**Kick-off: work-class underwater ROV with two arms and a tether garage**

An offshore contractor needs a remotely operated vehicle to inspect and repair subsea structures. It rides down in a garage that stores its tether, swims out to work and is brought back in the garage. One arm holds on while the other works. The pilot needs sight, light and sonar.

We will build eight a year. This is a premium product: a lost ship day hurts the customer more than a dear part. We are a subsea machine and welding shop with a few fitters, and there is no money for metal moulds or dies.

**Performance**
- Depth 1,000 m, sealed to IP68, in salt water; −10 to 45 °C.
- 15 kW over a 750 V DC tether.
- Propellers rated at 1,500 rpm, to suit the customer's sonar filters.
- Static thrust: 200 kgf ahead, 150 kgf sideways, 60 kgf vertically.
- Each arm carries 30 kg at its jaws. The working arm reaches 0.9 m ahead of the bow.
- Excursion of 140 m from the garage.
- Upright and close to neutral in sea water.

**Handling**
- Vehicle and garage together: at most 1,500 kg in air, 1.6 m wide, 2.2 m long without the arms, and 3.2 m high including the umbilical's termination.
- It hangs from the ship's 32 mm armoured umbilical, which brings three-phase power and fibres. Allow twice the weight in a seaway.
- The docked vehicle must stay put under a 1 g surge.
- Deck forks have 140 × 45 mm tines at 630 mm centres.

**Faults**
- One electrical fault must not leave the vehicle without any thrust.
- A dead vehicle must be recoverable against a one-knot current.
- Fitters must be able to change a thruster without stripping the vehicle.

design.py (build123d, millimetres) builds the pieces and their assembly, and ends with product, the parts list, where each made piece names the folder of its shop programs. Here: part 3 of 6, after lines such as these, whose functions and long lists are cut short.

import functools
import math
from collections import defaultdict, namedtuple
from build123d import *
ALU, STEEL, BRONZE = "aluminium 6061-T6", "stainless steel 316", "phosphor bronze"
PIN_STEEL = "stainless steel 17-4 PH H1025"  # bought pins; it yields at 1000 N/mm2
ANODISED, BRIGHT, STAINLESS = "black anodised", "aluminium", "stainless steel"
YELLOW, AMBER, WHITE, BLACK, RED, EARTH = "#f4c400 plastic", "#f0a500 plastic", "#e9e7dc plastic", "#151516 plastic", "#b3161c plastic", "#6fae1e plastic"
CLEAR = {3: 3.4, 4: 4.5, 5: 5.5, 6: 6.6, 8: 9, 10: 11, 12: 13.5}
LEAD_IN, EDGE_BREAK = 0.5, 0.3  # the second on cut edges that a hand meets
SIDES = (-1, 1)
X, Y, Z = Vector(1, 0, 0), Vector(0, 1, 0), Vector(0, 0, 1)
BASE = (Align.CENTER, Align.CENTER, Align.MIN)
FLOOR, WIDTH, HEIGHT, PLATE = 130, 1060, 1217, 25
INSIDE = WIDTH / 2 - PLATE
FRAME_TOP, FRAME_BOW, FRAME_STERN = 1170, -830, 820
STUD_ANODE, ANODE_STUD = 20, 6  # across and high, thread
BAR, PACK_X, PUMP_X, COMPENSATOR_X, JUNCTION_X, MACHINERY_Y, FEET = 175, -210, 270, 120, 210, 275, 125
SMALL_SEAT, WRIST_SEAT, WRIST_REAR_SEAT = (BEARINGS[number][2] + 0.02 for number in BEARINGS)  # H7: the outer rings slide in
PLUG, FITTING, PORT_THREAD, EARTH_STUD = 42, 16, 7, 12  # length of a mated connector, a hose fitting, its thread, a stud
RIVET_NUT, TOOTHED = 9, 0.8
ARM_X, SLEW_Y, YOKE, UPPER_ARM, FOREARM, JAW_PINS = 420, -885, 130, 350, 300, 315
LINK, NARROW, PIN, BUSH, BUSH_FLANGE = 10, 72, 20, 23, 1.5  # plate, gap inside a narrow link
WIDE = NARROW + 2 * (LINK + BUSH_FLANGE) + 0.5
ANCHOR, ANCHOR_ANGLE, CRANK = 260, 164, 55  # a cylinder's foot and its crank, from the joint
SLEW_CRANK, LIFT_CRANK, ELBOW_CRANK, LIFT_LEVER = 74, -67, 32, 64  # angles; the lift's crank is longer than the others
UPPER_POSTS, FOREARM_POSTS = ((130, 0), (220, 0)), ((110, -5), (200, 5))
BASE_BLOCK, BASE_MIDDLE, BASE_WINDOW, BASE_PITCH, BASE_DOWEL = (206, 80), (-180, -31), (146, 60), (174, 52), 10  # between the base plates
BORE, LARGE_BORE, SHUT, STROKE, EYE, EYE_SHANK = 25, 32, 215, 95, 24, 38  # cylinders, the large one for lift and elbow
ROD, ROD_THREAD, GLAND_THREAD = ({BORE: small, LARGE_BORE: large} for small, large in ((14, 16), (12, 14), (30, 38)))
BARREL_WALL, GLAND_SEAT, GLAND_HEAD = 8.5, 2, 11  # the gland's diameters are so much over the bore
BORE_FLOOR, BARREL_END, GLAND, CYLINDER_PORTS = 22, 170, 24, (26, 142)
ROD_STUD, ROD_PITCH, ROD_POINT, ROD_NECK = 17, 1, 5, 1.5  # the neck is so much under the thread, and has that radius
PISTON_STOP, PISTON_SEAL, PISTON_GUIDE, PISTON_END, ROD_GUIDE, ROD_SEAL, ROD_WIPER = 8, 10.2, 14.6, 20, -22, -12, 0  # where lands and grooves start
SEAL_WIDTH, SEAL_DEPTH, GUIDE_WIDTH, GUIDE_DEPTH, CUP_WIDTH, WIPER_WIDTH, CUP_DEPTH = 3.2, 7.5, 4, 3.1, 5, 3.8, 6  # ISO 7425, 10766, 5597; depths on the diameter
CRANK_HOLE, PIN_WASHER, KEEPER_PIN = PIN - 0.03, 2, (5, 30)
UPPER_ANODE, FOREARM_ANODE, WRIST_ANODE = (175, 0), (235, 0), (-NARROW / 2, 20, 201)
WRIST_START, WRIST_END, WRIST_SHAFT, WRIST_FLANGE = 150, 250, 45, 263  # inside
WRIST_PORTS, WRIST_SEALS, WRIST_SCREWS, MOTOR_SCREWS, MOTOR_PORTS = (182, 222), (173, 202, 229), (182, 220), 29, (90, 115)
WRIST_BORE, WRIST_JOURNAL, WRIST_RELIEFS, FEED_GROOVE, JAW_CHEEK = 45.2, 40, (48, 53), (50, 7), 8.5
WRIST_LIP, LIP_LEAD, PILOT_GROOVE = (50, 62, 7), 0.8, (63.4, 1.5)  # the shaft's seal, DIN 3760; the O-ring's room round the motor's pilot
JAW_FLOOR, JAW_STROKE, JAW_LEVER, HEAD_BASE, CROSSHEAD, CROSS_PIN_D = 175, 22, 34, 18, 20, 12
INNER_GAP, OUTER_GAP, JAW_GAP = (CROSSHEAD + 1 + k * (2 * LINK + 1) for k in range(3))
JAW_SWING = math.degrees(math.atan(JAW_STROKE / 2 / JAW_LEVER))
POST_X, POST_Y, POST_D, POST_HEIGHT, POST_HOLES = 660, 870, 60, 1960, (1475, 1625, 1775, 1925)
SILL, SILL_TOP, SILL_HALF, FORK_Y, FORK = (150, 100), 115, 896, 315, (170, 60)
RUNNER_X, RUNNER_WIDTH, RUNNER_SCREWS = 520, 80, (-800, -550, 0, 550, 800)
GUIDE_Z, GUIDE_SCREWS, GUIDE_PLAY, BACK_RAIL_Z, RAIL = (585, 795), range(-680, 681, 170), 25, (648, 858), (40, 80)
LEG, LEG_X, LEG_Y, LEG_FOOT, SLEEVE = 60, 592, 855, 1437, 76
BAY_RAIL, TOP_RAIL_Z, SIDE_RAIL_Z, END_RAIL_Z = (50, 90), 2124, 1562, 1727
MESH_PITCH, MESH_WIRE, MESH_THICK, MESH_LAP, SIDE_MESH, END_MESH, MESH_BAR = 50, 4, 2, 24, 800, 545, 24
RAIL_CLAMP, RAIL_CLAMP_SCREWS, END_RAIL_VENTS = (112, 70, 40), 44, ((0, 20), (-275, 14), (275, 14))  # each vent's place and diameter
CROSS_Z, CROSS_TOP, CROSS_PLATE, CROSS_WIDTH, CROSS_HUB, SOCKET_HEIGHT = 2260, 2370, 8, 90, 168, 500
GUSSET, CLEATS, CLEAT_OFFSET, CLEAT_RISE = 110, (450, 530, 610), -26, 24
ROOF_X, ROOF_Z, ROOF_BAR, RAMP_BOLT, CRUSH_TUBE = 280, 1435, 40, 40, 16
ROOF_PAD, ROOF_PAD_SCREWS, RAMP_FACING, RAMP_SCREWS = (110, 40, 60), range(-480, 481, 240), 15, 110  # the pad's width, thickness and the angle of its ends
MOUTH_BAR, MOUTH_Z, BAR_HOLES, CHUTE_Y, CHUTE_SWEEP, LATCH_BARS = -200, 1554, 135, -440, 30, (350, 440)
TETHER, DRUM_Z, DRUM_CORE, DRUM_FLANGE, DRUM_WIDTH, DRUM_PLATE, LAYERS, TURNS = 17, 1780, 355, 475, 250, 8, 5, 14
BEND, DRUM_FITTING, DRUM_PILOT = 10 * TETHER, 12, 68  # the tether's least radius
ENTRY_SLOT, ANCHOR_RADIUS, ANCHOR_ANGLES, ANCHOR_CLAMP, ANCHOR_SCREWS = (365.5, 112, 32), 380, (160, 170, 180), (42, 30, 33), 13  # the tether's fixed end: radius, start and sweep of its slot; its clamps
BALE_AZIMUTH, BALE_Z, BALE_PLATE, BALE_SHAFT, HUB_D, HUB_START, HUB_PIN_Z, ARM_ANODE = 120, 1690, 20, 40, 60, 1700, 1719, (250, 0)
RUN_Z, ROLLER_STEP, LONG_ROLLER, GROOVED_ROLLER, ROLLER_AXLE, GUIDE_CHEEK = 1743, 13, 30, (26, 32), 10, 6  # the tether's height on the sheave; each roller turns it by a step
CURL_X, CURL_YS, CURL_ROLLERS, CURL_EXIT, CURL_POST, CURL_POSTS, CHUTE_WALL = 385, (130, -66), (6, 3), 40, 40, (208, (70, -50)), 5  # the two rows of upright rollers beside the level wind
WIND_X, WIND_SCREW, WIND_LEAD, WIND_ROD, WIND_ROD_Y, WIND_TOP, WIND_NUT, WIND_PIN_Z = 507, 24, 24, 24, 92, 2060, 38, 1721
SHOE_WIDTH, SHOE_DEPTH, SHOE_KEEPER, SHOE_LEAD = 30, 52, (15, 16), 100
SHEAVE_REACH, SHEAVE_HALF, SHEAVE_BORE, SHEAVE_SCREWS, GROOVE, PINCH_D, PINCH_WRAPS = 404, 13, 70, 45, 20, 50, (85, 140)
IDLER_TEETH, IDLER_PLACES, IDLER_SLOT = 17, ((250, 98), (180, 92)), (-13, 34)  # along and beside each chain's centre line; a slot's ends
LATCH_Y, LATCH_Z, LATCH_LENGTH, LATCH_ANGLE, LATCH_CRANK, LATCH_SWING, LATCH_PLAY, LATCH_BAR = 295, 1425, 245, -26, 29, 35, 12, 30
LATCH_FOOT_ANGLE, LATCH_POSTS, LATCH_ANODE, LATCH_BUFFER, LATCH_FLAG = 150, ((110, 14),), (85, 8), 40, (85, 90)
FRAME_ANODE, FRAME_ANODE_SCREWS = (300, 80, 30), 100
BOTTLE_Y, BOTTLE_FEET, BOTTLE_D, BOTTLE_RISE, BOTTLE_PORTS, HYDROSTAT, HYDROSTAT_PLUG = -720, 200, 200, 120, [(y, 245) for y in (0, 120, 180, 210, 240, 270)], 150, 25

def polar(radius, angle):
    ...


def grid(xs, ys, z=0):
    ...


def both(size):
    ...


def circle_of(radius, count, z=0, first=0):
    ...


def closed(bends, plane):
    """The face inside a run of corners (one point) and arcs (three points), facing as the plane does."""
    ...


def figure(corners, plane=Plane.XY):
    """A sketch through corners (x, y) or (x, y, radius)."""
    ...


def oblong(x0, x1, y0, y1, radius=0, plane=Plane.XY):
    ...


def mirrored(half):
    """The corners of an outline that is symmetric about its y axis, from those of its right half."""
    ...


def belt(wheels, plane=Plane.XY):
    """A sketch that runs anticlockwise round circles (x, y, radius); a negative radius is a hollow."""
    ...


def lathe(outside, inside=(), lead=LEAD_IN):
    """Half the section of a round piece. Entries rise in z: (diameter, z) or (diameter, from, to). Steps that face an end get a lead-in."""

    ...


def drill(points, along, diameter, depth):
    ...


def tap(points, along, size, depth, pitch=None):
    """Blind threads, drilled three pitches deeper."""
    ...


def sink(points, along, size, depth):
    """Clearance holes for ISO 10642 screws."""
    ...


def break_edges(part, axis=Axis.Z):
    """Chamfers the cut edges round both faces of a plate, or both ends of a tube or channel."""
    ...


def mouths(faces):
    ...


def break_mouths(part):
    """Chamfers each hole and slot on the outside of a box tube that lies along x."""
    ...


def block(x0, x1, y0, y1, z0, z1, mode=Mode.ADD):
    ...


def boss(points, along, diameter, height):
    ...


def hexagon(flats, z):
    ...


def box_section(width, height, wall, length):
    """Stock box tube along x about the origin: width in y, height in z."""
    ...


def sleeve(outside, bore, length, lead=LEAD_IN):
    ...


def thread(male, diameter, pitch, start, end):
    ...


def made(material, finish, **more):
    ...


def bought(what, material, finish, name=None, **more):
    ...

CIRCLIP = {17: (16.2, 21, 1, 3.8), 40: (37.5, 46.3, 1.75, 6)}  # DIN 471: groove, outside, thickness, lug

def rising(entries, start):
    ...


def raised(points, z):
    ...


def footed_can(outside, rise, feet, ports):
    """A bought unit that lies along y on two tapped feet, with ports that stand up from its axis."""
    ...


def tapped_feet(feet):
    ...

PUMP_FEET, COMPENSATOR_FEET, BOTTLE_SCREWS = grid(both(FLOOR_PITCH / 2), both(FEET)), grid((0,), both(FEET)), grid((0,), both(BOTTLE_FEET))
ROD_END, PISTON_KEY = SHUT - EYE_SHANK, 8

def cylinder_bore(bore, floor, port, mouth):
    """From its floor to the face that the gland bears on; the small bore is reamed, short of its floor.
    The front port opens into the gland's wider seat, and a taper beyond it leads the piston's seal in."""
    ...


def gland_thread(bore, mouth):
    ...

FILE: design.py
def split_ring(outside, bore):
    with BuildPart() as part:
        revolve(lathe([(outside, 0.05, GUIDE_WIDTH - 0.05)], [(bore, 0.05, GUIDE_WIDTH - 0.05)], 0), Axis.Z)
        block(0, outside, -0.5, 0.5, 0, GUIDE_WIDTH, Mode.SUBTRACT)
    return part.part


@functools.cache
def guide_ring(bore):
    @bought(f"split PTFE guide ring, ISO 10766, {GUIDE_WIDTH} x {GUIDE_DEPTH / 2} for a {bore} mm piston", "PTFE", "#7a5a34 plastic", f"Guide ring {bore}", grams=1, flexible=True)
    def make_guide_ring():
        return split_ring(bore - 0.05, bore - GUIDE_DEPTH)

    return make_guide_ring


@functools.cache
def rod_guide(rod):
    @bought(f"split PTFE guide ring, ISO 10766, {GUIDE_WIDTH} x {GUIDE_DEPTH / 2} for a {rod} mm rod", "PTFE", "#7a5a34 plastic", f"Rod guide {rod}", grams=1, flexible=True)
    def make_rod_guide():
        return split_ring(rod + GUIDE_DEPTH, rod + 0.05)

    return make_rod_guide


@functools.cache
def rod_seal(rod):
    cup = rod + CUP_DEPTH

    @bought(f"polyurethane cup seal {rod} x {cup} x {CUP_WIDTH}, 400 bar", "TPU", BLACK, f"Rod seal {rod}", grams=1)
    def make_rod_seal():
        """Its lips face the oil, toward -z."""
        with BuildPart() as part:
            lips = [(cup / 2 + 0.3, 0.4), (cup / 2 - 0.6, 0.4), ((cup + rod) / 4, 2.6), (rod / 2 + 0.6, 0.4), (rod / 2 - 0.3, 0.4)]
            revolve(figure([*lips, (rod / 2 + 0.05, CUP_WIDTH), (cup / 2, CUP_WIDTH)], Plane.XZ), Axis.Z)
        return part.part

    return make_rod_seal


@functools.cache
def rod_wiper(rod):
    @bought(f"polyurethane rod wiper {rod} x {rod + CUP_DEPTH} x {WIPER_WIDTH}", "TPU", BLACK, f"Rod wiper {rod}", grams=1)
    def make_rod_wiper():
        with BuildPart() as part:
            revolve(lathe([(rod + CUP_DEPTH + 0.4, 0.1, WIPER_WIDTH - 0.1)], [(rod + 2, 0.1, 1.5), (rod - 0.5, WIPER_WIDTH - 0.1)], 0), Axis.Z)
        return part.part

    return make_rod_wiper


def rod_thread(bore, shoulder):
    return [thread(True, ROD_THREAD[bore], ROD_PITCH, shoulder + 2 * ROD_NECK, shoulder + ROD_STUD)]


def rod_neck(bore, shoulder):
    """The round relief behind the thread: radius and height of its centre, and its own radius."""
    return (ROD_THREAD[bore] + ROD_NECK) / 2, shoulder + ROD_NECK, ROD_NECK


def piston_rod(bore, floor, collar, shoulder):
    """Lying on the floor of its bore. A stop at each end keeps the seal clear of the ports; a key in the socket holds it while its eye goes on with thread lock.
    The eye is tightened onto the rod's point, so that the round neck bears no preload."""
    rod, stud, land, seal, guide = ROD[bore], ROD_THREAD[bore], bore - 0.4, PISTON_SEAL + SEAL_WIDTH, PISTON_GUIDE + GUIDE_WIDTH
    grooves = [(bore - SEAL_DEPTH, PISTON_SEAL, seal), (land, seal, PISTON_GUIDE), (bore - GUIDE_DEPTH, PISTON_GUIDE, guide)]
    piston = rising([(rod, 0, PISTON_STOP), (land, PISTON_STOP, PISTON_SEAL), *grooves, (land, guide, PISTON_END), (rod + 5, PISTON_END, collar)], floor)
    end = rising([(stud, 0, ROD_STUD), (stud - 2, ROD_STUD, ROD_STUD + ROD_POINT)], shoulder)
    ring, height, radius = rod_neck(bore, shoulder)
    with BuildPart() as part:
        revolve(lathe([*piston, (rod, floor + collar, shoulder - 2), *end]), Axis.Z)
        with Locations((0, 0, height)):
            Torus(ring, radius, mode=Mode.SUBTRACT)
        drill([(0, 0, floor)], Z, PISTON_KEY + 0.2, 9)
        extrude(hexagon(PISTON_KEY, floor), amount=6, mode=Mode.SUBTRACT)
    return part.part


@made(STEEL, STAINLESS, threads=rod_thread(BORE, ROD_END))
def make_piston_rod():
    return piston_rod(BORE, BORE_FLOOR, BARREL_END - GLAND - BORE_FLOOR - STROKE, ROD_END)


@made(STEEL, STAINLESS, threads=rod_thread(LARGE_BORE, ROD_END))
def make_large_piston_rod():
    return piston_rod(LARGE_BORE, BORE_FLOOR, BARREL_END - GLAND - BORE_FLOOR - STROKE, ROD_END)


def rod_socket(bore, y):
    tap([(0, y, 0)], Y, ROD_THREAD[bore], ROD_STUD + ROD_POINT - 3 * ROD_PITCH, ROD_PITCH)


def rod_eye(bore):
    """Drawn flat about its pin; the rod comes from -y."""
    with BuildPart() as part:
        extrude(belt([(0, 0, 16), (-9, 2 - EYE_SHANK, 2), (9, 2 - EYE_SHANK, 2)]), amount=EYE / 2, both=True)
        drill([(0, 0, -EYE / 2)], Z, PIN + 0.1, EYE)
        rod_socket(bore, -EYE_SHANK)
    return part.part


@made(BRONZE, "bronze")
def make_rod_eye():
    return rod_eye(BORE)


@made(BRONZE, "bronze")
def make_large_rod_eye():
    return rod_eye(LARGE_BORE)


# ---------------------------------------------------------------- pins and spacers

WIDE_OVER, NARROW_OVER, JAW_OVER = WIDE + 2 * LINK, NARROW + 2 * LINK, JAW_GAP + 2 * JAW_CHEEK
LINK_PINS, CRANK_PINS = {WIDE: (120, 1), NARROW: (100, 2)}, {WIDE: 120, NARROW: 92}  # by the link's gap: shoulder and washers a side; length


@bought(f"support washer DIN 988, {PIN} x 28 x {PIN_WASHER}, A4", STEEL, STAINLESS, grams=5)
def make_pin_washer():
    return sleeve(28, PIN + 0.1, PIN_WASHER, 0)


def keeper_holes(gap):
    return both((gap - KEEPER_PIN[0]) / 2 - 0.5)


@functools.cache
def crank_pin(gap):
    """About its middle. A spring pin just inside each lug keeps it from walking."""
    length, holes = CRANK_PINS[gap], keeper_holes(gap)

    @bought(f"clevis pin without head ISO 2340 B, {PIN} m6 x {length}, holes {KEEPER_PIN[0]} at {2 * holes[1]:g} centres, 17-4 PH", PIN_STEEL, STAINLESS, f"Crank pin {PIN}x{length}", grams=round(PIN**2 * length / 163))
    def make_crank_pin():
        with BuildPart() as part:
            revolve(lathe([(PIN + 0.01, *both(length / 2))]), Axis.Z)
            drill([(-PIN, 0, z) for z in holes], X, KEEPER_PIN[0], 2 * PIN)
        return part.part

    return make_crank_pin


@bought("ISO4035 M16", STEEL, STAINLESS, "Pin nut with thread lock")
def make_pin_nut():
    with BuildPart() as part:
        extrude(hexagon(24, 0), amount=8)
        drill([(0, 0, 0)], Z, 16, 8)
    return part.part


make_pin_nut.travel = 22


@bought("flanged marine composite bush 20 x 23 x 11.5, fabric-reinforced resin with PTFE, 100 N/mm2 moving and 300 at rest", "phenolic laminate", "#4a4d50 plastic", grams=2)
def make_bush():
    with BuildPart() as part:
        revolve(lathe([(BUSH + 0.08, -LINK, 0), (30, 0, BUSH_FLANGE)], [(PIN + 0.04, -LINK, BUSH_FLANGE)], 0), Axis.Z)
    return part.part


make_bush.travel = LINK


@made("acetal (POM)", BLACK)
def make_wide_spacer():
    return sleeve(28, PIN + 0.2, (WIDE - EYE) / 2 - 0.2)


@made("acetal (POM)", BLACK)
def make_narrow_spacer():
    return sleeve(28, PIN + 0.2, (NARROW - EYE) / 2 - 0.2)


def link_post(length, diameter=20, size=8, depth=17):
    with BuildPart() as part:
        revolve(lathe([(diameter, *both(length / 2))]), Axis.Z)
        for side in SIDES:
            tap([(0, 0, side * length / 2)], -side * Z, size, depth)
    return part.part


@made(ALU, ANODISED)
def make_wide_post():
    return link_post(WIDE)


@made(ALU, ANODISED)
def make_narrow_post():
    return link_post(NARROW)


# ---------------------------------------------------------------- links

SLEW_FOOT, LIFT_FOOT = polar(ANCHOR, ANCHOR_ANGLE), polar(ANCHOR, ANCHOR_ANGLE - 180)
ELBOW_FOOT, WRIST_FOOT = (UPPER_ARM + SLEW_FOOT[0], SLEW_FOOT[1]), (FOREARM + SLEW_FOOT[0], -SLEW_FOOT[1])
ELBOW_LUG, SLEW_LUG, LATCH_LUG = (polar(CRANK, angle) for angle in (ELBOW_CRANK, SLEW_CRANK, LATCH_CRANK))
LIFT_LUG = polar(LIFT_LEVER, LIFT_CRANK)


def link_plate(outline, *holes, windows=None, thickness=LINK):
    """holes: (diameter, points), ...; windows: (diameter, points) of those that only lighten it."""
    with BuildPart() as part:
        extrude(outline, amount=thickness)
        if windows:
            drill([(x, y, 0) for x, y in windows[1]], Z, windows[0], thickness)
        break_edges(part)
        for diameter, points in holes:
            drill([(x, y, 0) for x, y, *_ in points], Z, diameter, thickness)
    return part.part


BASE_ENDS = [BASE_MIDDLE[0] + x for x in both(BASE_PITCH[0] / 2)]
BASE_BOLTS = [(x, BASE_MIDDLE[1] + y) for x in BASE_ENDS for y in both(BASE_PITCH[1] / 2)]
BASE_DOWELS = grid(BASE_ENDS, BASE_MIDDLE[1:])


def base_outline(size, radius):
    return Pos(*BASE_MIDDLE) * oblong(*both(size[0] / 2), *both(size[1] / 2), radius)


@made(ALU, ANODISED)
def make_arm_base_plate():
    outline = belt([(0, 0, 28), (*SLEW_FOOT, 24), (BASE_ENDS[0], 30, 16), *[(*point, 16) for point in BASE_BOLTS[::2]]])
    return link_plate(outline, (PIN, [(0, 0), SLEW_FOOT]), (CLEAR[12], BASE_BOLTS), (BASE_DOWEL, BASE_DOWELS))


@made(ALU, ANODISED)
def make_base_block():
    """A closed box, dowelled to both base plates: it carries the arm's roll from the upper one into the bow beam."""
    with BuildPart() as part:
        extrude(base_outline(BASE_BLOCK, 12), amount=WIDE / 2, both=True)
        extrude(base_outline(BASE_WINDOW, 20), amount=WIDE / 2, both=True, mode=Mode.SUBTRACT)
        drill([(*point, -WIDE / 2) for point in BASE_BOLTS], Z, CLEAR[12], WIDE)
        drill(raised(BASE_DOWELS, -WIDE / 2), Z, BASE_DOWEL, WIDE)
    return part.part


@made(ALU, ANODISED)
def make_backing_plate():
    """Under the bow beam's web; it spreads the pull of the arm's bolts to both flanges."""
    return link_plate(base_outline(BASE_BLOCK, 12), (CLEAR[12], BASE_BOLTS))


@made(ALU, ANODISED)
def make_shoulder_yoke():
    """Two forks at right angles: slew about z at the origin, with a crank ear on each side, and lift about y."""
    over, gap, lug = NARROW_OVER / 2, NARROW / 2, (YOKE + LIFT_LUG[0], LIFT_LUG[1])
    with BuildPart() as part:
        ears = [(0, 0, 24), (SLEW_LUG[0], -SLEW_LUG[1], 18), (56, -over - 10, -10), (60, 8 - over, 8), (60, over - 8, 8), (56, over + 10, -10), (*SLEW_LUG, 18)]
        extrude(belt(ears), amount=over, both=True)
        extrude(figure([(-30, -gap), (40, -gap, 8.5), (40, gap, 8.5), (-30, gap)], Plane.XZ), amount=80, both=True, mode=Mode.SUBTRACT)
        with BuildPart() as fork:
            extrude(belt([(YOKE, 0, 24), (68, over - 8, 8), (62, 8 - over, 8), (66, -over - 30, -30), (*lug, 18)], Plane.XZ), amount=over, both=True)
            extrude(figure([(200, -gap), (200, gap), (80, gap, 8.5), (80, -gap, 8.5)]), amount=80, both=True, mode=Mode.SUBTRACT)
        block(56, 68, *both(over), *both(over))
        drill([(0, 0, -over)], Z, BUSH, 2 * over)
        drill(grid((SLEW_LUG[0],), both(SLEW_LUG[1]), -over), Z, CRANK_HOLE, 2 * over)
        drill([(YOKE, -over, 0)], Y, BUSH, 2 * over)
        drill([(lug[0], -over, lug[1])], Y, CRANK_HOLE, 2 * over)
    return part.part


@made(ALU, ANODISED)
def make_upper_arm_plate():
    outline = belt([(0, 0, 30), (*LIFT_FOOT, 23), (UPPER_ARM, 0, 30), (*ELBOW_FOOT, 23)])
    return link_plate(outline, (PIN, [(0, 0), LIFT_FOOT, (UPPER_ARM, 0), ELBOW_FOOT]), (CLEAR[8], UPPER_POSTS), (ANODE_STUD, [UPPER_ANODE]), windows=(24, [(75, 15), (275, -15)]))


@made(ALU, ANODISED)
def make_forearm_plate():
    outline = belt([(0, 0, 24), (*WRIST_FOOT, 23), (245, -126, -100), (FOREARM, 0, 24), (*ELBOW_LUG, 18)])
    return link_plate(outline, (BUSH, [(0, 0), (FOREARM, 0)]), (PIN, [WRIST_FOOT]), (CRANK_HOLE, [ELBOW_LUG]), (CLEAR[8], FOREARM_POSTS), (ANODE_STUD, [FOREARM_ANODE]), windows=(16, [(155, -5)]))


WRIST_BOLTS = grid(WRIST_SCREWS, both(27))


def wrist_plate(pivot):
    outline = belt([(0, 0, 26), (110, -24, 12), (WRIST_END - 8, -28, 8), (WRIST_END - 8, 28, 8), (*ELBOW_LUG, 18)])
    return link_plate(outline, (pivot, [(0, 0)]), (CRANK_HOLE, [ELBOW_LUG]), (CLEAR[8], WRIST_BOLTS), windows=(16, [(100, 0), (140, 0)]))


@made(ALU, ANODISED)
def make_wrist_plate():
    return wrist_plate(PIN)


@made(ALU, ANODISED)
def make_grabber_wrist_plate():
    return wrist_plate(BUSH)


@made(ALU, ANODISED)
def make_wrist_pad():
    with BuildPart() as part:
        extrude(oblong(WRIST_SCREWS[0] - 15, WRIST_END - 5, *both(NARROW / 2), 4), amount=(WIDE - NARROW) / 2)
        drill(WRIST_BOLTS, Z, CLEAR[8], WIDE)
    return part.part


# ---------------------------------------------------------------- wrist: z along the hand from its pivot, ports toward +x

WRIST_BEARINGS, WRIST_SHAFT_START = (WRIST_START + 9, WRIST_END - 15), WRIST_START + 3
OIL_PORTS = [*grid((NARROW / 2,), (16, -16), WRIST_BEARINGS[0] - 2), (NARROW / 2, -21, WRIST_BEARINGS[1] - 0.5)]  # into the rear bearing's room, out of it, into the front one's
MOTOR_BOLTS, HEAD_BOLTS = grid(both(MOTOR_SCREWS), both(MOTOR_SCREWS), WRIST_START), grid(both(21), both(18), WRIST_FLANGE)
CROSS_PIN, JAW_SHOULDER = JAW_PINS - JAW_STROKE / 2, WRIST_FLANGE + 6

@made(ALU, ANODISED)
def make_wrist_housing():
    """Two ring grooves between three seals feed the jaw's cylinder. The motor's pilot bore leaves room to spread the circlip.
    Both bearings run in oil from the compensator, behind a lip seal in front and an O-ring round the motor's pilot."""
    half, (rear, front) = NARROW / 2, WRIST_BEARINGS
    with BuildPart() as part:
        block(*both(half), *both(half), WRIST_START, WRIST_END)
        drill([(0, 0, WRIST_START)], Z, WRIST_BORE, WRIST_END - WRIST_START)
        for diameter, end in ((PILOT_GROOVE[0], WRIST_START + PILOT_GROOVE[1]), (WRIST_SEAT, rear), (WRIST_REAR_SEAT, rear + 7), (WRIST_RELIEFS[0], rear + 8)):
            drill([(0, 0, WRIST_START)], Z, diameter, end - WRIST_START)
        for diameter, end in ((WRIST_LIP[1], WRIST_END - WRIST_LIP[2]), (WRIST_SEAT, front), (WRIST_RELIEFS[1], front - 1)):
            drill([(0, 0, WRIST_END)], -Z, diameter, WRIST_END - end)
        for heights, (diameter, width) in ((WRIST_SEALS, (WRIST_SHAFT + SEAL_DEPTH, SEAL_WIDTH)), (WRIST_PORTS, FEED_GROOVE)):
            drill([(0, 0, z - width / 2) for z in heights], Z, diameter, width)
        tap(MOTOR_BOLTS, Z, 6, 15)
        for side in SIDES:
            tap([(x, side * half, z) for z, x, _ in WRIST_BOLTS], -side * Y, 8, 17)
        drill([(half, 0, z) for z in WRIST_PORTS], -X, 7, 13)
        drill([(half, 0, z) for z in WRIST_PORTS], -X, 8, PORT_THREAD + 1.5)
        with Locations((0, 0, WRIST_END - LIP_LEAD)):
            Cone(WRIST_LIP[1] / 2, WRIST_LIP[1] / 2 + LIP_LEAD, LIP_LEAD, align=BASE, mode=Mode.SUBTRACT)
        tap(OIL_PORTS, -X, 8, PORT_THREAD + 1.5, 1)
        drill(OIL_PORTS[:2], -X, 7, 16)
        drill(OIL_PORTS[2:], -X, 3, 22)
        tap([WRIST_ANODE], X, ANODE_STUD, ANODE_STUD + 2)
    return part.part


@bought(f"polyurethane rotary swivel seal with energiser, ISO 7425-2, {WRIST_SHAFT} x {WRIST_SHAFT + SEAL_DEPTH} x {SEAL_WIDTH}, 350 bar", "TPU", BLACK, grams=2)
def make_swivel_seal():
    return sleeve(WRIST_SHAFT + SEAL_DEPTH + 0.4, WRIST_SHAFT - 0.5, SEAL_WIDTH - 0.2, 0)


@bought("double-lip rotary shaft seal DIN 3760, {} x {} x {}, NBR".format(*WRIST_LIP), "rubber NBR", "black rubber", grams=14)
def make_wrist_lip_seal():
    shaft, seat, width = WRIST_LIP
    with BuildPart() as part:
        revolve(lathe([(seat + 0.2, 0, width)], [(seat - 4, 0, 1), (shaft + 2, 1), (shaft - 0.3, 2, 6), (shaft + 2, width)], 0), Axis.Z)
    return part.part


@made(STEEL, STAINLESS, threads=gland_thread(BORE, WRIST_FLANGE))
def make_wrist_shaft():
    """Also the jaw's cylinder. A cone leads it through the seals, and its cross holes are countersunk so as not to cut them."""
    start, (rear, front), journal = WRIST_SHAFT_START, WRIST_BEARINGS, WRIST_JOURNAL + 0.01
    tail = [(journal, start, rear - 1.85), (CIRCLIP[WRIST_JOURNAL][0], rear - 1.85, rear), (journal, rear, rear + 7.2), (WRIST_SHAFT - 2, rear + 7.2)]
    land = [(WRIST_LIP[0] - 1.4, front + 7), (WRIST_LIP[0], front + 9, WRIST_END + 0.5)]
    outside = [*tail, (WRIST_SHAFT - 0.05, rear + 11, front - 0.5), (WRIST_SHAFT + 0.01, front, front + 7), *land, (70, WRIST_END + 0.5, WRIST_FLANGE)]
    with BuildPart() as part:
        revolve(lathe(outside, [(14, start, start + 17), (0, start + 17, JAW_FLOOR), *cylinder_bore(BORE, JAW_FLOOR, WRIST_PORTS[1], WRIST_FLANGE)]), Axis.Z)
        extrude(hexagon(14, start), amount=14, mode=Mode.SUBTRACT)
        sink([(WRIST_SHAFT / 2, 0, z) for z in WRIST_PORTS], -X, 3, 13)
        drill(HEAD_BOLTS, -Z, 6, WRIST_FLANGE - WRIST_END - 0.5)
    return part.part


ORBITAL = f"hydraulic orbital motor 20 cm3, 44 N m at {BAR} bar"


@bought(ORBITAL, "cast iron", "black paint", grams=1750, threads=[thread(False, 8, 1, (33, 0, z), (24, 0, z)) for z in MOTOR_PORTS])
def make_wrist_motor():
    with BuildPart() as part:
        revolve(lathe([(60, WRIST_START - 82, WRIST_START), (57.95, WRIST_START, WRIST_START + 3)], lead=1), Axis.Z)
        block(*both(NARROW / 2 - 0.5), *both(NARROW / 2 - 0.5), WRIST_START - 12, WRIST_START)
        block(20, 33, -10, 10, MOTOR_PORTS[0] - 12, MOTOR_PORTS[1] + 12)
        drill([(0, 0, WRIST_START)], Z, 51, 3)
        drill([(0, 0, WRIST_START)], -Z, 16.1, 25)
        drill(MOTOR_BOLTS, -Z, CLEAR[6], 12)
        drill([(33, 0, z) for z in MOTOR_PORTS], -X, 8, 9)
    return part.part


@bought(ORBITAL, STEEL, STAINLESS, grams=60)
def make_wrist_motor_output():
    with BuildPart() as part:
        boss([(0, 0, WRIST_START - 25)], Z, 16, 25)
        extrude(hexagon(13.95, WRIST_START), amount=16.5)
    return part.part


@made(STEEL, STAINLESS, threads=rod_thread(BORE, JAW_SHOULDER))
def make_jaw_piston():
    return piston_rod(BORE, JAW_FLOOR, WRIST_FLANGE - GLAND - JAW_FLOOR - JAW_STROKE, JAW_SHOULDER)


@made(STEEL, STAINLESS)
def make_crosshead():
    """Drawn flat about the cross pin; the jaw's piston comes from -y."""
    with BuildPart() as part:
        extrude(figure(mirrored([(11, JAW_SHOULDER - CROSS_PIN), (11, 11, 10)])), amount=CROSSHEAD / 2, both=True)
        drill([(0, 0, -CROSSHEAD / 2)], Z, CROSS_PIN_D - 0.03, CROSSHEAD)
        rod_socket(BORE, JAW_SHOULDER - CROSS_PIN)
    return part.part


@made(ALU, BRIGHT)
def make_jaw_head():
    base, over = WRIST_FLANGE + HEAD_BASE, JAW_OVER / 2
    with BuildPart() as part:
        extrude(figure(mirrored([(36, WRIST_FLANGE), (JAW_LEVER + 15, JAW_PINS - 12, 20), (JAW_LEVER + 15, JAW_PINS + 15, 14)]), Plane.XZ), amount=over, both=True)
        block(-60, 60, *both(JAW_GAP / 2), base, JAW_PINS + 20, Mode.SUBTRACT)
        drill([(0, 0, WRIST_FLANGE)], Z, BORE + GLAND_HEAD, HEAD_BASE)
        drill(HEAD_BOLTS, Z, CLEAR[6], HEAD_BASE)
        drill(grid(both(JAW_LEVER), (-over,), JAW_PINS), Y, 12, 2 * over)
        drill([(0, -over, CROSS_PIN)], Y, CROSS_PIN_D + 1, 2 * over)  # the cross pin is pressed through here
    return part.part


JAW_TIP, GRAB_TIP, JAW_TIE, GRAB_TIE, JAW_THROAT, GRAB_THROAT = 135, 280, (62, 6), (150, 52), 70, 150


def jaw(finger, tie, windows=()):
    """Drawn shut about its pin, the hand's axis at y = -JAW_LEVER; the lever's slot takes the cross pin."""
    turn = lambda x, y, *radius: (*tuple(Vector(x, y).rotate(Axis.Z, -JAW_SWING))[:2], *radius)
    slot = CROSS_PIN_D / 2 + 0.15
    lever = [turn(-15, 14, 13), turn(-15, -45, 2), turn(-slot, -45), turn(-slot, -27, 6), turn(slot, -27, 6), turn(slot, -45), turn(15, -45, 2), turn(15, -14, 8)]
    with BuildPart() as part:
        extrude(figure([*lever, *finger]), amount=LINK)
        for window in windows:
            extrude(figure(window), amount=LINK, mode=Mode.SUBTRACT)
        break_edges(part)
        drill([(0, 0, 0)], Z, 12.05, LINK)
        drill([(*tie, 0)], Z, CLEAR[6], LINK)
    return part.part


@made(STEEL, STAINLESS)
def make_jaw():
    return jaw([(50, -8, 20), (85, -14, 15), (100, -JAW_LEVER + 0.1), (JAW_TIP, -JAW_LEVER + 0.1), (JAW_TIP, -24, 4), (72, 22, 40)], JAW_TIE)


@made(ALU, ANODISED)
def make_grabber_jaw():
    windows = ([(36, 5, 4.5), (126, 38, 4.5), (121, 52, 4.5), (31, 19, 4.5)], [(172, 32, 4.5), (228, -6, 4.5), (236, 6, 4.5), (180, 45, 4.5)])
    return jaw([(150, 34, 30), (GRAB_TIP - 18, -JAW_LEVER - 4, 3), (GRAB_TIP + 4, -JAW_LEVER + 16, 6), (157, 76, 40)], GRAB_TIE, windows)


@made(ALU, ANODISED)
def make_inner_jaw_spacer():
    return sleeve(14, CLEAR[6], INNER_GAP)


@made(ALU, ANODISED)
def make_outer_jaw_spacer():
    return sleeve(14, CLEAR[6], OUTER_GAP)


# ---------------------------------------------------------------- garage: base and posts

POST_FACE = POST_X - POST_D / 2
SILL_X, SILL_Z, SILL_INSIDE = POST_FACE - SILL[0] / 2, SILL_TOP - SILL[1] / 2, POST_FACE - SILL[0]
RUNNER, BACK_FACE = FLOOR - SILL_TOP, POST_Y + POST_D / 2
BUFFER_X, PAD_SCREWS = INSIDE + PLATE / 2, 180


def box_length(width, height, wall, length):
    with BuildPart() as part:
        box_section(width, height, wall, length)
    return part.part


@made(STEEL, STAINLESS)
def make_sill():
    """The runner lies toward +y."""
    with BuildPart() as part:
        box_section(*SILL, 4, 2 * SILL_HALF)
        for x in both(FORK_Y):
            extrude(oblong(x - FORK[0] / 2 + 4, x + FORK[0] / 2 - 4, *both(FORK[1] / 2 - 4), 7, Plane.XZ), amount=SILL[0], both=True, mode=Mode.SUBTRACT)
        drill(grid(RUNNER_SCREWS, (SILL_X - RUNNER_X,), SILL[1] / 2), -Z, RIVET_NUT, 4)
        drill(grid(both(FRAME_ANODE_SCREWS), (SILL[0] / 2,)), -Y, RIVET_NUT, 4)
        break_mouths(part)
    return part.part


@made(STEEL, STAINLESS)
def make_sill_cap():
    with BuildPart() as part:
        extrude(oblong(*both(SILL[0] / 2), *both(SILL[1] / 2), 6), amount=4)
    return part.part


@made(STEEL, STAINLESS)
def make_base_beam():
    with BuildPart() as part:
        box_section(80, SILL[1], 4, 2 * SILL_INSIDE)
        drill(grid(both(400), (0,), -SILL[1] / 2), Z, 14, 4)  # drains
        break_mouths(part)
    return part.part


@made(STEEL, STAINLESS)
def make_fork_tube():
    return box_length(*FORK, 4, 2 * SILL_INSIDE)


@made(STEEL, STAINLESS)
def make_post():
    with BuildPart() as part:
        revolve(lathe([(POST_D, 0, POST_HEIGHT)], [(POST_D - 8, 0, POST_HEIGHT)], 0), Axis.Z)
        break_edges(part)
        drill([(0, -POST_D / 2, z) for z in POST_HOLES], Y, CLEAR[12], POST_D)
        chamfer(mouths(part.faces().sort_by(SortBy.AREA)[-1:]), EDGE_BREAK)
    return part.part


@made("HDPE", WHITE)
def make_runner():
    with BuildPart() as part:
        Box(2 * SILL_HALF, RUNNER_WIDTH, RUNNER, align=BASE)
        sink(grid(RUNNER_SCREWS, (0,), RUNNER), -Z, 6, RUNNER)
    return part.part


def faced_rail(length, screws):
    """The screws of its plastic facing pass through the outer wall at -y and bear on the inner one."""
    with BuildPart() as part:
        box_section(*RAIL, 3, length)
        break_edges(part, Axis.X)
        drill(grid(screws, (-RAIL[0] / 2,)), Y, CLEAR[8], RAIL[0])
        drill(grid(screws, (-RAIL[0] / 2,)), Y, 14, 3)
        break_mouths(part)
    return part.part


@made(STEEL, STAINLESS)
def make_guide_rail():
    return faced_rail(2 * SILL_HALF, GUIDE_SCREWS)


STRIP_DEPTH = POST_FACE - RAIL[0] - WIDTH / 2 - GUIDE_PLAY


@made("HDPE", WHITE)
def make_guide_strip():
    """Its ends lead the vehicle in."""
    with BuildPart() as part:
        extrude(figure(mirrored([(860, 0), (860, 15), (740, STRIP_DEPTH, 100)])), amount=20, both=True)
        tap(grid(GUIDE_SCREWS, (0,)), Y, 8, 25)
    return part.part


RAIL_CLAMP_XS = [post + x for post in both(POST_X) for x in both(RAIL_CLAMP_SCREWS)]


@made(STEEL, STAINLESS)
def make_back_rail():
    return faced_rail(2 * POST_X + RAIL_CLAMP[0] + 10, [*both(BUFFER_X), *both(PAD_SCREWS), *RAIL_CLAMP_XS])


@bought(f"saddle clamp for {POST_D} mm pipe, with two M8 inserts", "PP", BLACK, grams=170, threads=[thread(False, 8, 1.25, (x, 0, 0), (x, 0, 25)) for x in both(RAIL_CLAMP_SCREWS)])
def make_rail_clamp():
    width, depth, height = RAIL_CLAMP
    with BuildPart() as part:
        extrude(figure(mirrored([(width / 2, 0), (width / 2, depth, 12)]), Plane.XZ), amount=height / 2, both=True)
        extrude(belt([(0, 0, POST_D / 2), (0, POST_D / 2, POST_D / 2)], Plane.XZ), amount=height / 2, both=True, mode=Mode.SUBTRACT)
        drill(grid(both(RAIL_CLAMP_SCREWS), (0,)), Z, 8, 25)
    return part.part


@made("HDPE", WHITE)
def make_buffer():
    with BuildPart() as part:
        revolve(lathe([(60, 0, BACK_FACE - FRAME_STERN)], lead=3), Axis.Z)
        tap([(0, 0, 0)], Z, 8, 25)
    return part.part


@made("HDPE", WHITE)
def make_back_pad():
    with BuildPart() as part:
        extrude(oblong(-280, 280, -55, 55, 8), amount=PLATE)
        drill(grid(both(PAD_SCREWS), (0,)), Z, 8, PLATE)
    return part.part


@bought("zinc hull anode 5 kg with a cast-in strap", "zinc", "zinc", grams=5000)
def make_frame_anode():
    length, width, height = FRAME_ANODE
    with BuildPart() as part:
        extrude(oblong(*both(length / 2), *both(width / 2), 20), amount=height)
        drill(grid(both(FRAME_ANODE_SCREWS), (0,)), Z, CLEAR[6], height)
    return part.part


HOME_SWITCH = "free-flooding plunger switch with a potted reed contact, 24 V, 1000 m; it closes in the last 8 of its 15 mm"


@bought(HOME_SWITCH, "acetal (POM)", BLACK, grams=110, threads=[thread(False, 8, 1.25, 0, 16)])
def make_home_switch():
    """Tells the pilot that the vehicle's frame has reached the buffers."""
    with BuildPart() as part:
        revolve(lathe([(40, 0, 65)], [(8, 0, 16), (0, 16, 35), (16.2, 35, 65)]), Axis.Z)
        boss([(0, 0, 25)], X, 12, 45)
    return part.part


@bought(HOME_SWITCH, "acetal (POM)", WHITE, grams=50)
def make_home_plunger():
    face = BACK_FACE - FRAME_STERN
    with BuildPart() as part:
        revolve(lathe([(16, 40, face - 10), (60, face - 10, face)], lead=2), Axis.Z)
    return part.part


# ---------------------------------------------------------------- garage: drum bay

BAY_X, BAY_Y = LEG_X + LEG / 2, LEG_Y + LEG / 2
DIAGONAL, CROSS_REACH = math.degrees(math.atan2(LEG_Y, LEG_X)), math.hypot(LEG_X, LEG_Y) + CROSS_WIDTH / 2
DIAGONALS = (DIAGONAL, 180 - DIAGONAL, 180 + DIAGONAL, -DIAGONAL)
HANGERS = [Vector(DRUM_CORE - 28, 26).rotate(Axis.Z, angle) for angle in DIAGONALS]
SOCKET_BOLTS, WEB_HEIGHT = circle_of(56, 4), CROSS_TOP - CROSS_Z - 2 * CROSS_PLATE
MESH_SCREW = BAY_RAIL[1] / 2 - MESH_LAP / 2  # from the middle of a rail


@made(STEEL, STAINLESS)
def make_leg():
    with BuildPart() as part:
        box_section(LEG, LEG, 3, CROSS_Z - LEG_FOOT)
        break_edges(part, Axis.X)
    return part.part


@made(STEEL, STAINLESS)
def make_leg_sleeve():
    with BuildPart() as part:
        revolve(lathe([(SLEEVE, -45, 45)], [(POST_D + 2, -45, 45)], 0), Axis.Z)
        drill([(0, -SLEEVE / 2, 0)], Y, CLEAR[12], SLEEVE)
    return part.part


def bay_rail(part, length, slots, mesh):
    """Its outer face is -y, and the guard lies toward +z."""
    box_section(*BAY_RAIL, 3, length)
    break_edges(part, Axis.X)
    for x in both(slots):
        extrude(oblong(x - 55, x + 55, -16, 16, 15, Plane.XZ), amount=BAY_RAIL[0], both=True, mode=Mode.SUBTRACT)
    drill(grid((20 - mesh, 0, mesh - 20), (-BAY_RAIL[0] / 2,), MESH_SCREW), Y, RIVET_NUT, 3)


@made(STEEL, STAINLESS)
def make_side_rail():
    with BuildPart() as part:
        bay_rail(part, 2 * LEG_Y - LEG, 560, SIDE_MESH)
        drill(grid(both(FRAME_ANODE_SCREWS), (BAY_RAIL[0] / 2,)), -Y, RIVET_NUT, 3)
        break_mouths(part)
    return part.part


@made(STEEL, STAINLESS)
def make_top_end_rail():
    with BuildPart() as part:
        bay_rail(part, 2 * LEG_X - LEG, 370, END_MESH)
        break_mouths(part)
    return part.part


@made(STEEL, STAINLESS)
def make_low_end_rail():
    with BuildPart() as part:
        bay_rail(part, 2 * LEG_X - LEG, 195, END_MESH)
        drill([(0, 0, -BAY_RAIL[1] / 2)], Z, RIVET_NUT, 3)
        drill(grid(both(ROOF_X + RAMP_BOLT), (0,), -BAY_RAIL[1] / 2), Z, CRUSH_TUBE + 0.1, BAY_RAIL[1])
        for x, diameter in END_RAIL_VENTS:
            drill([(x, -BAY_RAIL[0] / 2, 0)], Y, diameter, 3)
        break_mouths(part)
    return part.part


@made(STEEL, STAINLESS)
def make_crush_tube():
    """Welded through the rail, it takes the pull of a cradle bolt."""
    with BuildPart() as part:
        revolve(lathe([(CRUSH_TUBE, *both(BAY_RAIL[1] / 2))], [(CLEAR[10], *both(BAY_RAIL[1] / 2))], 0), Axis.Z)
    return part.part


def mesh_screws(half, low):
    return grid((20 - half, 0, half - 20), both((TOP_RAIL_Z - low) / 2 - MESH_SCREW))


def mesh_guard(half, low, bar=math.inf):
    """It has an upright bar in its middle, and a second one so many openings toward -x."""
    height = TOP_RAIL_Z - low - BAY_RAIL[1]
    columns, rows = int((half - 40) // MESH_PITCH), int(height // MESH_PITCH)
    opening = (MESH_PITCH - MESH_WIRE) / 2
    centres = grid([side * (MESH_BAR * (0.5 + (side < 0 and k >= bar)) + MESH_PITCH * (k + 0.5)) for side in SIDES for k in range(columns)], [MESH_PITCH * (k - (rows - 1) / 2) for k in range(rows)])
    with BuildPart() as window:  # one opening, with its edges broken on both sides
        extrude(oblong(*both(opening + EDGE_BREAK), *both(opening + EDGE_BREAK)), amount=EDGE_BREAK, taper=45)
        block(*both(opening), *both(opening), 0, MESH_THICK / 2)
        mirror(about=Plane.XY.offset(MESH_THICK / 2))
    with BuildPart() as part:
        extrude(oblong(*both(half), *both(height / 2 + MESH_LAP), 5), amount=MESH_THICK)
        break_edges(part)
        drill(mesh_screws(half, low), Z, CLEAR[6], MESH_THICK)
        with Locations(*centres):
            add(window.part, mode=Mode.SUBTRACT, clean=False)
    return part.part


@made(STEEL, STAINLESS)
def make_side_guard():
    return mesh_guard(SIDE_MESH, SIDE_RAIL_Z)


@made(STEEL, STAINLESS)
def make_end_guard():
    return mesh_guard(END_MESH, END_RAIL_Z, 4)


CLEAT_FEET = [Vector(reach, CLEAT_OFFSET).rotate(Axis.Z, -DIAGONAL) for reach in CLEATS]


def cross_flange(cleats=()):
    """A flange of the two diagonal lifting beams."""
    half, corners = CROSS_WIDTH / 2, []
    for k, angle in enumerate(DIAGONALS):
        corners += [(*tuple(Vector(CROSS_REACH, y).rotate(Axis.Z, angle))[:2], 8) for y in both(half)]
        corners.append((*polar(half / math.sin(math.radians(DIAGONAL if k % 2 else 90 - DIAGONAL)), 90 * (k + 1)), 150 if k % 2 == 0 else 250))
    with BuildPart() as part:
        extrude(figure(corners), amount=CROSS_PLATE)
        drill([(0, 0, 0)], Z, 40, CROSS_PLATE)
        break_edges(part)
        drill(HANGERS + SOCKET_BOLTS, Z, CLEAR[12], CROSS_PLATE)
        if cleats:
            drill(cleats, Z, CLEAR[6], CROSS_PLATE)
    return part.part


@made(STEEL, STAINLESS)
def make_cross_flange():
    return cross_flange()


@made(STEEL, STAINLESS)
def make_lower_cross_flange():
    return cross_flange(CLEAT_FEET)


@bought("split stainless cable cleat for a 22 mm cable, M6 in its base", STEEL, STAINLESS, grams=110, threads=[thread(False, 6, 1, 0, 10)])
def make_cable_cleat():
    with BuildPart() as part:
        extrude(figure(mirrored([(17, 0), (17, CLEAT_RISE + 17, 12)]), Plane.YZ), amount=12, both=True)
        drill([(-12, 0, CLEAT_RISE)], X, 22.5, 24)
        drill([(0, 0, 0)], Z, 6, 10)
    return part.part


@made(STEEL, STAINLESS)
def make_gusset():
    """Its corner clears the weld between leg and rail."""
    with BuildPart() as part:
        extrude(figure([(0, 10), (10, 0), (GUSSET, 0), (GUSSET, 10), (10, GUSSET), (0, GUSSET)]), amount=3, both=True)
    return part.part


@made(STEEL, STAINLESS)
def make_cross_web():
    with BuildPart() as part:
        block(CROSS_HUB / 2, CROSS_REACH - 10, *both(CROSS_PLATE / 2), 0, WEB_HEIGHT)
        break_edges(part, Axis.Y)
    return part.part


@made(STEEL, STAINLESS)
def make_cross_hub():
    with BuildPart() as part:
        revolve(lathe([(CROSS_HUB, 0, WEB_HEIGHT)], [(CROSS_HUB - 16, 0, WEB_HEIGHT)], 0), Axis.Z)
    return part.part


@made(STEEL, STAINLESS)
def make_flange_tube():
    """Stands between the flanges round a bolt."""
    with BuildPart() as part:
        revolve(lathe([(20, 0, WEB_HEIGHT)], [(14, 0, WEB_HEIGHT)], 0), Axis.Z)
    return part.part


@bought("potted armour termination for a 32 mm umbilical, 100 kN, with core outlet", STEEL, STAINLESS, grams=11000)
def make_umbilical_termination():
    with BuildPart() as part:
        revolve(lathe([(140, 0, 16), (84, 16, 110), (62, 150, SOCKET_HEIGHT - 40), (42, SOCKET_HEIGHT)], lead=2), Axis.Z)
        drill(SOCKET_BOLTS, Z, CLEAR[12], 16)
    return part.part


RAMP_TOP = END_RAIL_Z - BAY_RAIL[1] / 2 - 6
ROOF_END = BAY_Y - BAY_RAIL[0] / 2 - (RAMP_TOP - ROOF_Z)
RAMP = (BAY_Y - BAY_RAIL[0] / 2 - ROOF_END) * math.sqrt(2)


def mitred_bar(length, start, end):
    """Roof bar along x about the origin; each cut leans by its angle, moving along x as z rises."""
    with BuildPart() as part:
        box_section(ROOF_BAR, ROOF_BAR, 3, length + 4 * ROOF_BAR)
        lean = lambda x, angle, z: (x + z * math.tan(math.radians(angle)), z)
        outline = [lean(-length / 2, start, -ROOF_BAR), lean(length / 2, end, -ROOF_BAR), lean(length / 2, end, ROOF_BAR), lean(-length / 2, start, ROOF_BAR)]
        extrude(figure(outline, Plane.XZ), amount=ROOF_BAR, both=True, mode=Mode.INTERSECT)
    return part.part


@made(STEEL, STAINLESS)
def make_roof_rail():
    with BuildPart() as part:
        add(mitred_bar(2 * ROOF_END, 22.5, -22.5))
        drill(grid(ROOF_PAD_SCREWS, (0,), -ROOF_BAR / 2), Z, RIVET_NUT, 3)
        drill(grid(both(ROOF_END - 60), (-ROOF_BAR / 2,), -10), Y, 9, 3)  # lets rail and ramps flood and drain
    return part.part


@made("HDPE", WHITE)
def make_roof_pad():
    """Reaches out over a rubbing strip, and holds the floating vehicle down. Its top at z = 0, its inner edge at y = -ROOF_BAR / 2."""
    width, thickness, lead = ROOF_PAD
    with BuildPart() as part:
        extrude(figure(mirrored([(ROOF_END - thickness * math.tan(math.radians(lead)), -thickness), (ROOF_END, 0)]), Plane.XZ.offset(ROOF_BAR / 2)), amount=width, dir=Y)
        sink(grid(ROOF_PAD_SCREWS, (0,), -thickness), Z, 6, thickness)
    return part.part


@made(STEEL, STAINLESS)
def make_ramp():
    with BuildPart() as part:
        add(mitred_bar(RAMP, 22.5, -45))
        drill(grid(both(RAMP_SCREWS), (0,), -ROOF_BAR / 2), Z, RIVET_NUT, 3)
    return part.part


@made("HDPE", WHITE)
def make_ramp_facing():
    with BuildPart() as part:
        Box(round(RAMP) - 10, ROOF_BAR, RAMP_FACING, align=BASE)
        sink(grid(both(RAMP_SCREWS), (0,), RAMP_FACING), -Z, 6, RAMP_FACING)
    return part.part


@made(STEEL, STAINLESS)
def make_ramp_foot():
    with BuildPart() as part:
        extrude(oblong(-26, RAMP_BOLT + 16, -32, 32, 5), amount=6)
        drill([(RAMP_BOLT, 0, 0)], Z, CLEAR[10], 6)
    return part.part


@made(STEEL, STAINLESS)
def make_roof_crossbar():
    """Its holes take the latch pump's bolts, or drain it."""
    with BuildPart() as part:
        box_section(ROOF_BAR, ROOF_BAR, 3, 2 * ROOF_X - ROOF_BAR)
        drill(grid(both(BAR_HOLES), (0,), -ROOF_BAR / 2), Z, CLEAR[8], ROOF_BAR)
    return part.part


GUIDE_RADIUS = BEND - TETHER / 2  # of each face that the tether bends over


def roller_row(centre, diameter, start, sense, count, first=6):
    """Centres of rollers that lie inside a bend of the tether."""
    return [Vector(centre) + Vector(polar(GUIDE_RADIUS - diameter / 2, start + sense * (first + ROLLER_STEP * k))) for k in range(count)]


def arc(centre, radius, start, end):
    return [Vector(centre) + Vector(polar(radius, start + (end - start) * k / 2)) for k in range(3)]


@made(STEEL, STAINLESS)
def make_chute():
    """The front cross member, rolled about z: a rising tether bends round it. The garage is parked over the work, as its mouth lets the tether rise by 15 degrees only."""
    with BuildPart() as part:
        revolve(oblong(GUIDE_RADIUS - CHUTE_WALL, GUIDE_RADIUS, 0, 2 * ROOF_X - ROOF_BAR, plane=Plane.XZ), Axis.Z, CHUTE_SWEEP)
        chamfer(part.edges().filter_by(Axis.Z), EDGE_BREAK)
    return part.part


ROLLER_SPAN = WIND_TOP - BALE_Z - BALE_PLATE
ROLLER = f"free-flooding stainless guide roller {LONG_ROLLER} x {ROLLER_SPAN - 2} on polymer bearings, 600 N, with an axle 14 x {ROLLER_SPAN} tapped M8"
MOUTH = Vector(-BEND, MOUTH_Z)  # y, z of the bend that turns the tether from the drum's axis toward the vehicle
MOUTH_ROLLERS = [*roller_row(MOUTH, LONG_ROLLER, 0, -1, 7), Vector((TETHER + LONG_ROLLER) / 2 + 2, MOUTH_Z - 15)]  # the last keeps it in


@bought(ROLLER, STEEL, STAINLESS, grams=410, threads=[thread(False, 8, 1.25, 0, 18), thread(False, 8, 1.25, ROLLER_SPAN, ROLLER_SPAN - 18)])
def make_roller_axle():
    with BuildPart() as part:
        revolve(lathe([(14, 0, ROLLER_SPAN)], [(8, 0, 18), (0, 18, ROLLER_SPAN - 18), (8, ROLLER_SPAN - 18, ROLLER_SPAN)], 0), Axis.Z)
    return part.part


@bought(ROLLER, STEEL, STAINLESS, grams=390)
def make_long_roller():
    with BuildPart() as part:
        bore = [(14.2, 1, 16), (LONG_ROLLER - 3, 16, ROLLER_SPAN - 16), (14.2, ROLLER_SPAN - 16, ROLLER_SPAN - 1)]
        revolve(lathe([(LONG_ROLLER, 1, ROLLER_SPAN - 1)], bore), Axis.Z)
    return part.part


@made(STEEL, STAINLESS)
def make_mouth_cheek():
    """Drawn flat: x aft, y up. Its fork is welded round a roof crossbar."""
    front, back, low, high = (middle + size for middle in (MOUTH_BAR, ROOF_Z) for size in both(ROOF_BAR / 2 + 0.15))
    sole = MOUTH_Z - GUIDE_RADIUS
    fork = [(front, high + 20, 8), (front, high), (back, high), (back, low), (front, low), (front, sole, 15)]
    return link_plate(figure([(-75, sole, 120), (42, MOUTH_Z - 45, 30), (42, MOUTH_Z, 15), (-45, MOUTH_Z, 20), *fork]), (CLEAR[8], MOUTH_ROLLERS), thickness=GUIDE_CHEEK)


@made(STEEL, STAINLESS)
def make_bottle_bearer():
    with BuildPart() as part:
        block(-30, 30, 5 - BAY_Y - BOTTLE_Y, 40, 0, 8)
        drill([(0, 0, 0)], Z, CLEAR[8], 8)
    return part.part


@bought("oil-filled subsea transformer and control bottle, 20 kVA, 750 V DC out through a contactor that its insulation monitor trips, with bale motor drive, tether counter, a fused reversing 24 V output and three switch inputs", ALU, ANODISED, grams=48000, threads=tapped_feet(BOTTLE_SCREWS))
def make_garage_bottle():
    return footed_can([(40, -330, -300), (BOTTLE_D, -300, 300), (40, 300, 330)], BOTTLE_RISE, BOTTLE_SCREWS, BOTTLE_PORTS)


@bought("hydrostatic switch, 24 V, closed from 20 m down, 1000 m", "acetal (POM)", WHITE, grams=400, threads=[thread(True, 6, 1, 0, 15)])
def make_hydrostat():
    """Keeps the latch from being opened in launch and recovery, unless the pilot overrides it."""
    with BuildPart() as part:
        revolve(lathe([(46, -HYDROSTAT, 0), (6, 0, 15)]), Axis.Z)
        boss([(0, 0, -HYDROSTAT_PLUG)], Y, 10, 35)
    return part.part


LATCH_PUMP = Vector(BAR_HOLES, sum(LATCH_BARS) / 2, ROOF_Z + ROOF_BAR / 2)
LATCH_PUMP_FEET, LATCH_PUMP_PORTS, LATCH_PUMP_PLUG = grid((0,), both((LATCH_BARS[1] - LATCH_BARS[0]) / 2)), ((80, 110), (-30, 110)), (0, 150, 50)


@bought(f"oil-filled micro power unit, 24 V 60 W: reversing gear pump 0.7 l/min with reliefs at {LATCH_BAR} bar, pilot-operated check valves, compensator and hand bypass", ALU, ANODISED, grams=2600, threads=tapped_feet(LATCH_PUMP_FEET))
def make_latch_pump():
    _, end, rise = LATCH_PUMP_PLUG
    return footed_can([(80, -110, end - 25), (18, end - 25, end)], rise, LATCH_PUMP_FEET, LATCH_PUMP_PORTS)


@bought("subsea inductive switch M12 x 1 with its lock nut, 24 V, 4 mm on any metal, 1000 m", STEEL, STAINLESS, grams=40, threads=[thread(True, 12, 1, 0, -LINK)])
def make_latch_switch():
    with BuildPart() as part:
        revolve(lathe([(12, -LINK, 25), (7, 35)], lead=0), Axis.Z)
        extrude(hexagon(17, 0), amount=4)
    return part.part


LATCH_FOOT, LATCH_SWITCH = polar(ANCHOR, LATCH_FOOT_ANGLE), polar(LATCH_FLAG[0], LATCH_FLAG[1] + LATCH_ANGLE - 4)
LATCH_HEEL = Vector(LATCH_Y - LATCH_BARS[0] + ROOF_BAR / 2 + 10, 24).rotate(Axis.Z, -LATCH_ANGLE - LATCH_SWING)  # it meets the crossbar when the latch is open


@made(STEEL, STAINLESS)
def make_latch_cheek():
    """x forward from the latch's pin; it stands on two roof crossbars, and hooks over the front one."""
    sole, (x, y) = ROOF_Z + ROOF_BAR / 2 - LATCH_Z, LATCH_FOOT
    front, back = LATCH_Y - LATCH_BARS[0] + ROOF_BAR / 2, LATCH_Y - LATCH_BARS[1] - ROOF_BAR / 2
    outline = figure([(24, -24, 22), (24, 48, 10), (LATCH_SWITCH[0] + 16, LATCH_SWITCH[1] - 12, 10), (LATCH_SWITCH[0] + 16, LATCH_SWITCH[1] + 14, 14), (x - 12, y + 34, 20), (x - 34, y - 10, 20), (back - 10, sole), (front, sole), (front, -24, 8)])
    return link_plate(outline, (BUSH, [(0, 0)]), (PIN, [LATCH_FOOT]), (12, [LATCH_SWITCH]))


@made(ALU, ANODISED)
def make_latch_arm():
    outline = belt([(0, 0, 24), (LATCH_LENGTH, 0, 20), (*polar(*LATCH_FLAG), 11), (LATCH_HEEL.X, LATCH_HEEL.Y, 10)])
    return link_plate(outline, (PIN, [(0, 0), (LATCH_LENGTH, 0)]), (CRANK_HOLE, [LATCH_LUG]), (CLEAR[8], LATCH_POSTS), (ANODE_STUD, [LATCH_ANODE]))


@bought(f"polyurethane spring tube {LATCH_BUFFER} x {PIN} x 95, 90 Shore A", "TPU", "#d9822b plastic", grams=110)
def make_latch_buffer():
    """On the latch's bar, it takes the vehicle's knocks."""
    return sleeve(LATCH_BUFFER, PIN, 95, 0)


# ---------------------------------------------------------------- garage: fixed drum, bale arm and level wind

DRUM_FLOOR, DRUM_TOP = DRUM_Z + DRUM_PLATE, DRUM_Z + DRUM_WIDTH + 2 * DRUM_PLATE
ARM_TOP, BALE_MOTOR_SCREWS, BALE_MOTOR_PLUG = BALE_Z + BALE_PLATE, circle_of(85, 6), (0, -110, 370)
ANCHOR_FEET = [(*polar(ANCHOR_RADIUS + x, angle), 0) for angle in ANCHOR_ANGLES for x in both(ANCHOR_SCREWS)]
WIND_Z, WIND_TRAVEL = DRUM_FLOOR + DRUM_WIDTH / 2, round((DRUM_WIDTH - DRUM_WIDTH / TURNS) / 2)

# On the arm, the tether leaves the drum, passes a curl, the level wind and a second curl, falls to the sheave, and runs in to the quadrant. Each bend is a row of rollers.
CURLS, HEADING = [Vector(CURL_X, y) for y in CURL_YS], Vector(polar(1, -90 - CURL_EXIT))
SHEAVE = CURLS[1] + HEADING * (math.sqrt(CURLS[1].dot(HEADING) ** 2 - CURLS[1].length ** 2 + SHEAVE_REACH**2) - CURLS[1].dot(HEADING))
RUN_AZIMUTH = math.degrees(math.atan2(SHEAVE.Y, SHEAVE.X) - math.asin(BEND / SHEAVE_REACH))
LEAD_SHOE = SHEAVE + Vector(polar(BEND, -CURL_EXIT)) - HEADING * SHOE_LEAD
PINCHES = [SHEAVE + Vector(polar(BEND + (TETHER + PINCH_D) / 2 - 1.5, -CURL_EXIT - wrap)) for wrap in PINCH_WRAPS]  # each is drawn 1.5 into the tether
UPRIGHTS = [point for centre, sense, count in zip(CURLS, (1, -1), CURL_ROLLERS) for point in roller_row(centre, LONG_ROLLER, 0, sense, count)]
MASTS = [centre + Vector(polar(CURL_POSTS[0], angle)) for centre, angle in zip(CURLS, CURL_POSTS[1])]
CHAIN_AZIMUTHS = 0, math.degrees(math.atan2(SHEAVE.Y, SHEAVE.X))
IDLERS = [Vector(place).rotate(Axis.Z, angle) for place, angle in zip(IDLER_PLACES, CHAIN_AZIMUTHS)]

@made(STEEL, STAINLESS)
def make_lower_drum_flange():
    with BuildPart() as part:
        Cylinder(DRUM_FLANGE, DRUM_PLATE, align=BASE)
        drill([(0, 0, 0)], Z, DRUM_PILOT + 0.2, DRUM_PLATE)
        drill(circle_of(230, 6), Z, 150, DRUM_PLATE)
        break_edges(part)
        drill(BALE_MOTOR_SCREWS, Z, 8, DRUM_PLATE)
    return part.part


@made(STEEL, STAINLESS)
def make_upper_drum_flange():
    radius, start, sweep = ENTRY_SLOT
    with BuildPart() as part:
        Cylinder(DRUM_FLANGE, DRUM_PLATE, align=BASE)
        drill([(0, 0, 0)], Z, 600, DRUM_PLATE)
        with BuildSketch():  # the tether's fixed end climbs out of the first layer along this slot
            SlotArc(Edge.make_three_point_arc(*arc((0, 0), radius, start, start + sweep)), TETHER + 3)
        extrude(amount=DRUM_PLATE, both=True, mode=Mode.SUBTRACT)
        break_edges(part)
        drill(ANCHOR_FEET, Z, 6, DRUM_PLATE)
    return part.part


@made(STEEL, STAINLESS)
def make_drum_core():
    with BuildPart() as part:
        revolve(lathe([(2 * DRUM_CORE, 0, DRUM_WIDTH)], [(2 * DRUM_CORE - 6, 0, DRUM_WIDTH)], 0), Axis.Z)
    return part.part


@made(STEEL, STAINLESS)
def make_drum_hanger():
    with BuildPart() as part:
        Cylinder(18, CROSS_Z - DRUM_TOP, align=BASE)
        tap([(0, 0, CROSS_Z - DRUM_TOP)], -Z, 12, 23)
    return part.part


@bought(f"neutrally buoyant tether {TETHER} mm, 175 m: two 4 mm2 cores for 750 V DC, earth screen, two fibres, aramid braid", "TPU", AMBER, grams=40000)
def make_tether_coil():
    # Its seventy turns are drawn as one body
    outer, pitch = DRUM_CORE + (LAYERS - 0.5) * TETHER, DRUM_WIDTH / TURNS
    with BuildPart() as part:
        turns = [[Vector(outer + 2, pitch * k), Vector(outer + TETHER / 2, pitch * (k + 0.5)), Vector(outer + 2, pitch * (k + 1))] for k in range(TURNS)]
        revolve(closed([[Vector(DRUM_CORE, 0)], *turns, [Vector(DRUM_CORE, DRUM_WIDTH)]], Plane.XZ), Axis.Z)
    return part.part


BALE_MOTOR = "oil-filled brushless motor 250 V 0.75 kW with brake and encoder; its 200:1 gearhead gives 400 N m at 10 rpm, and bears 800 N m overhung"
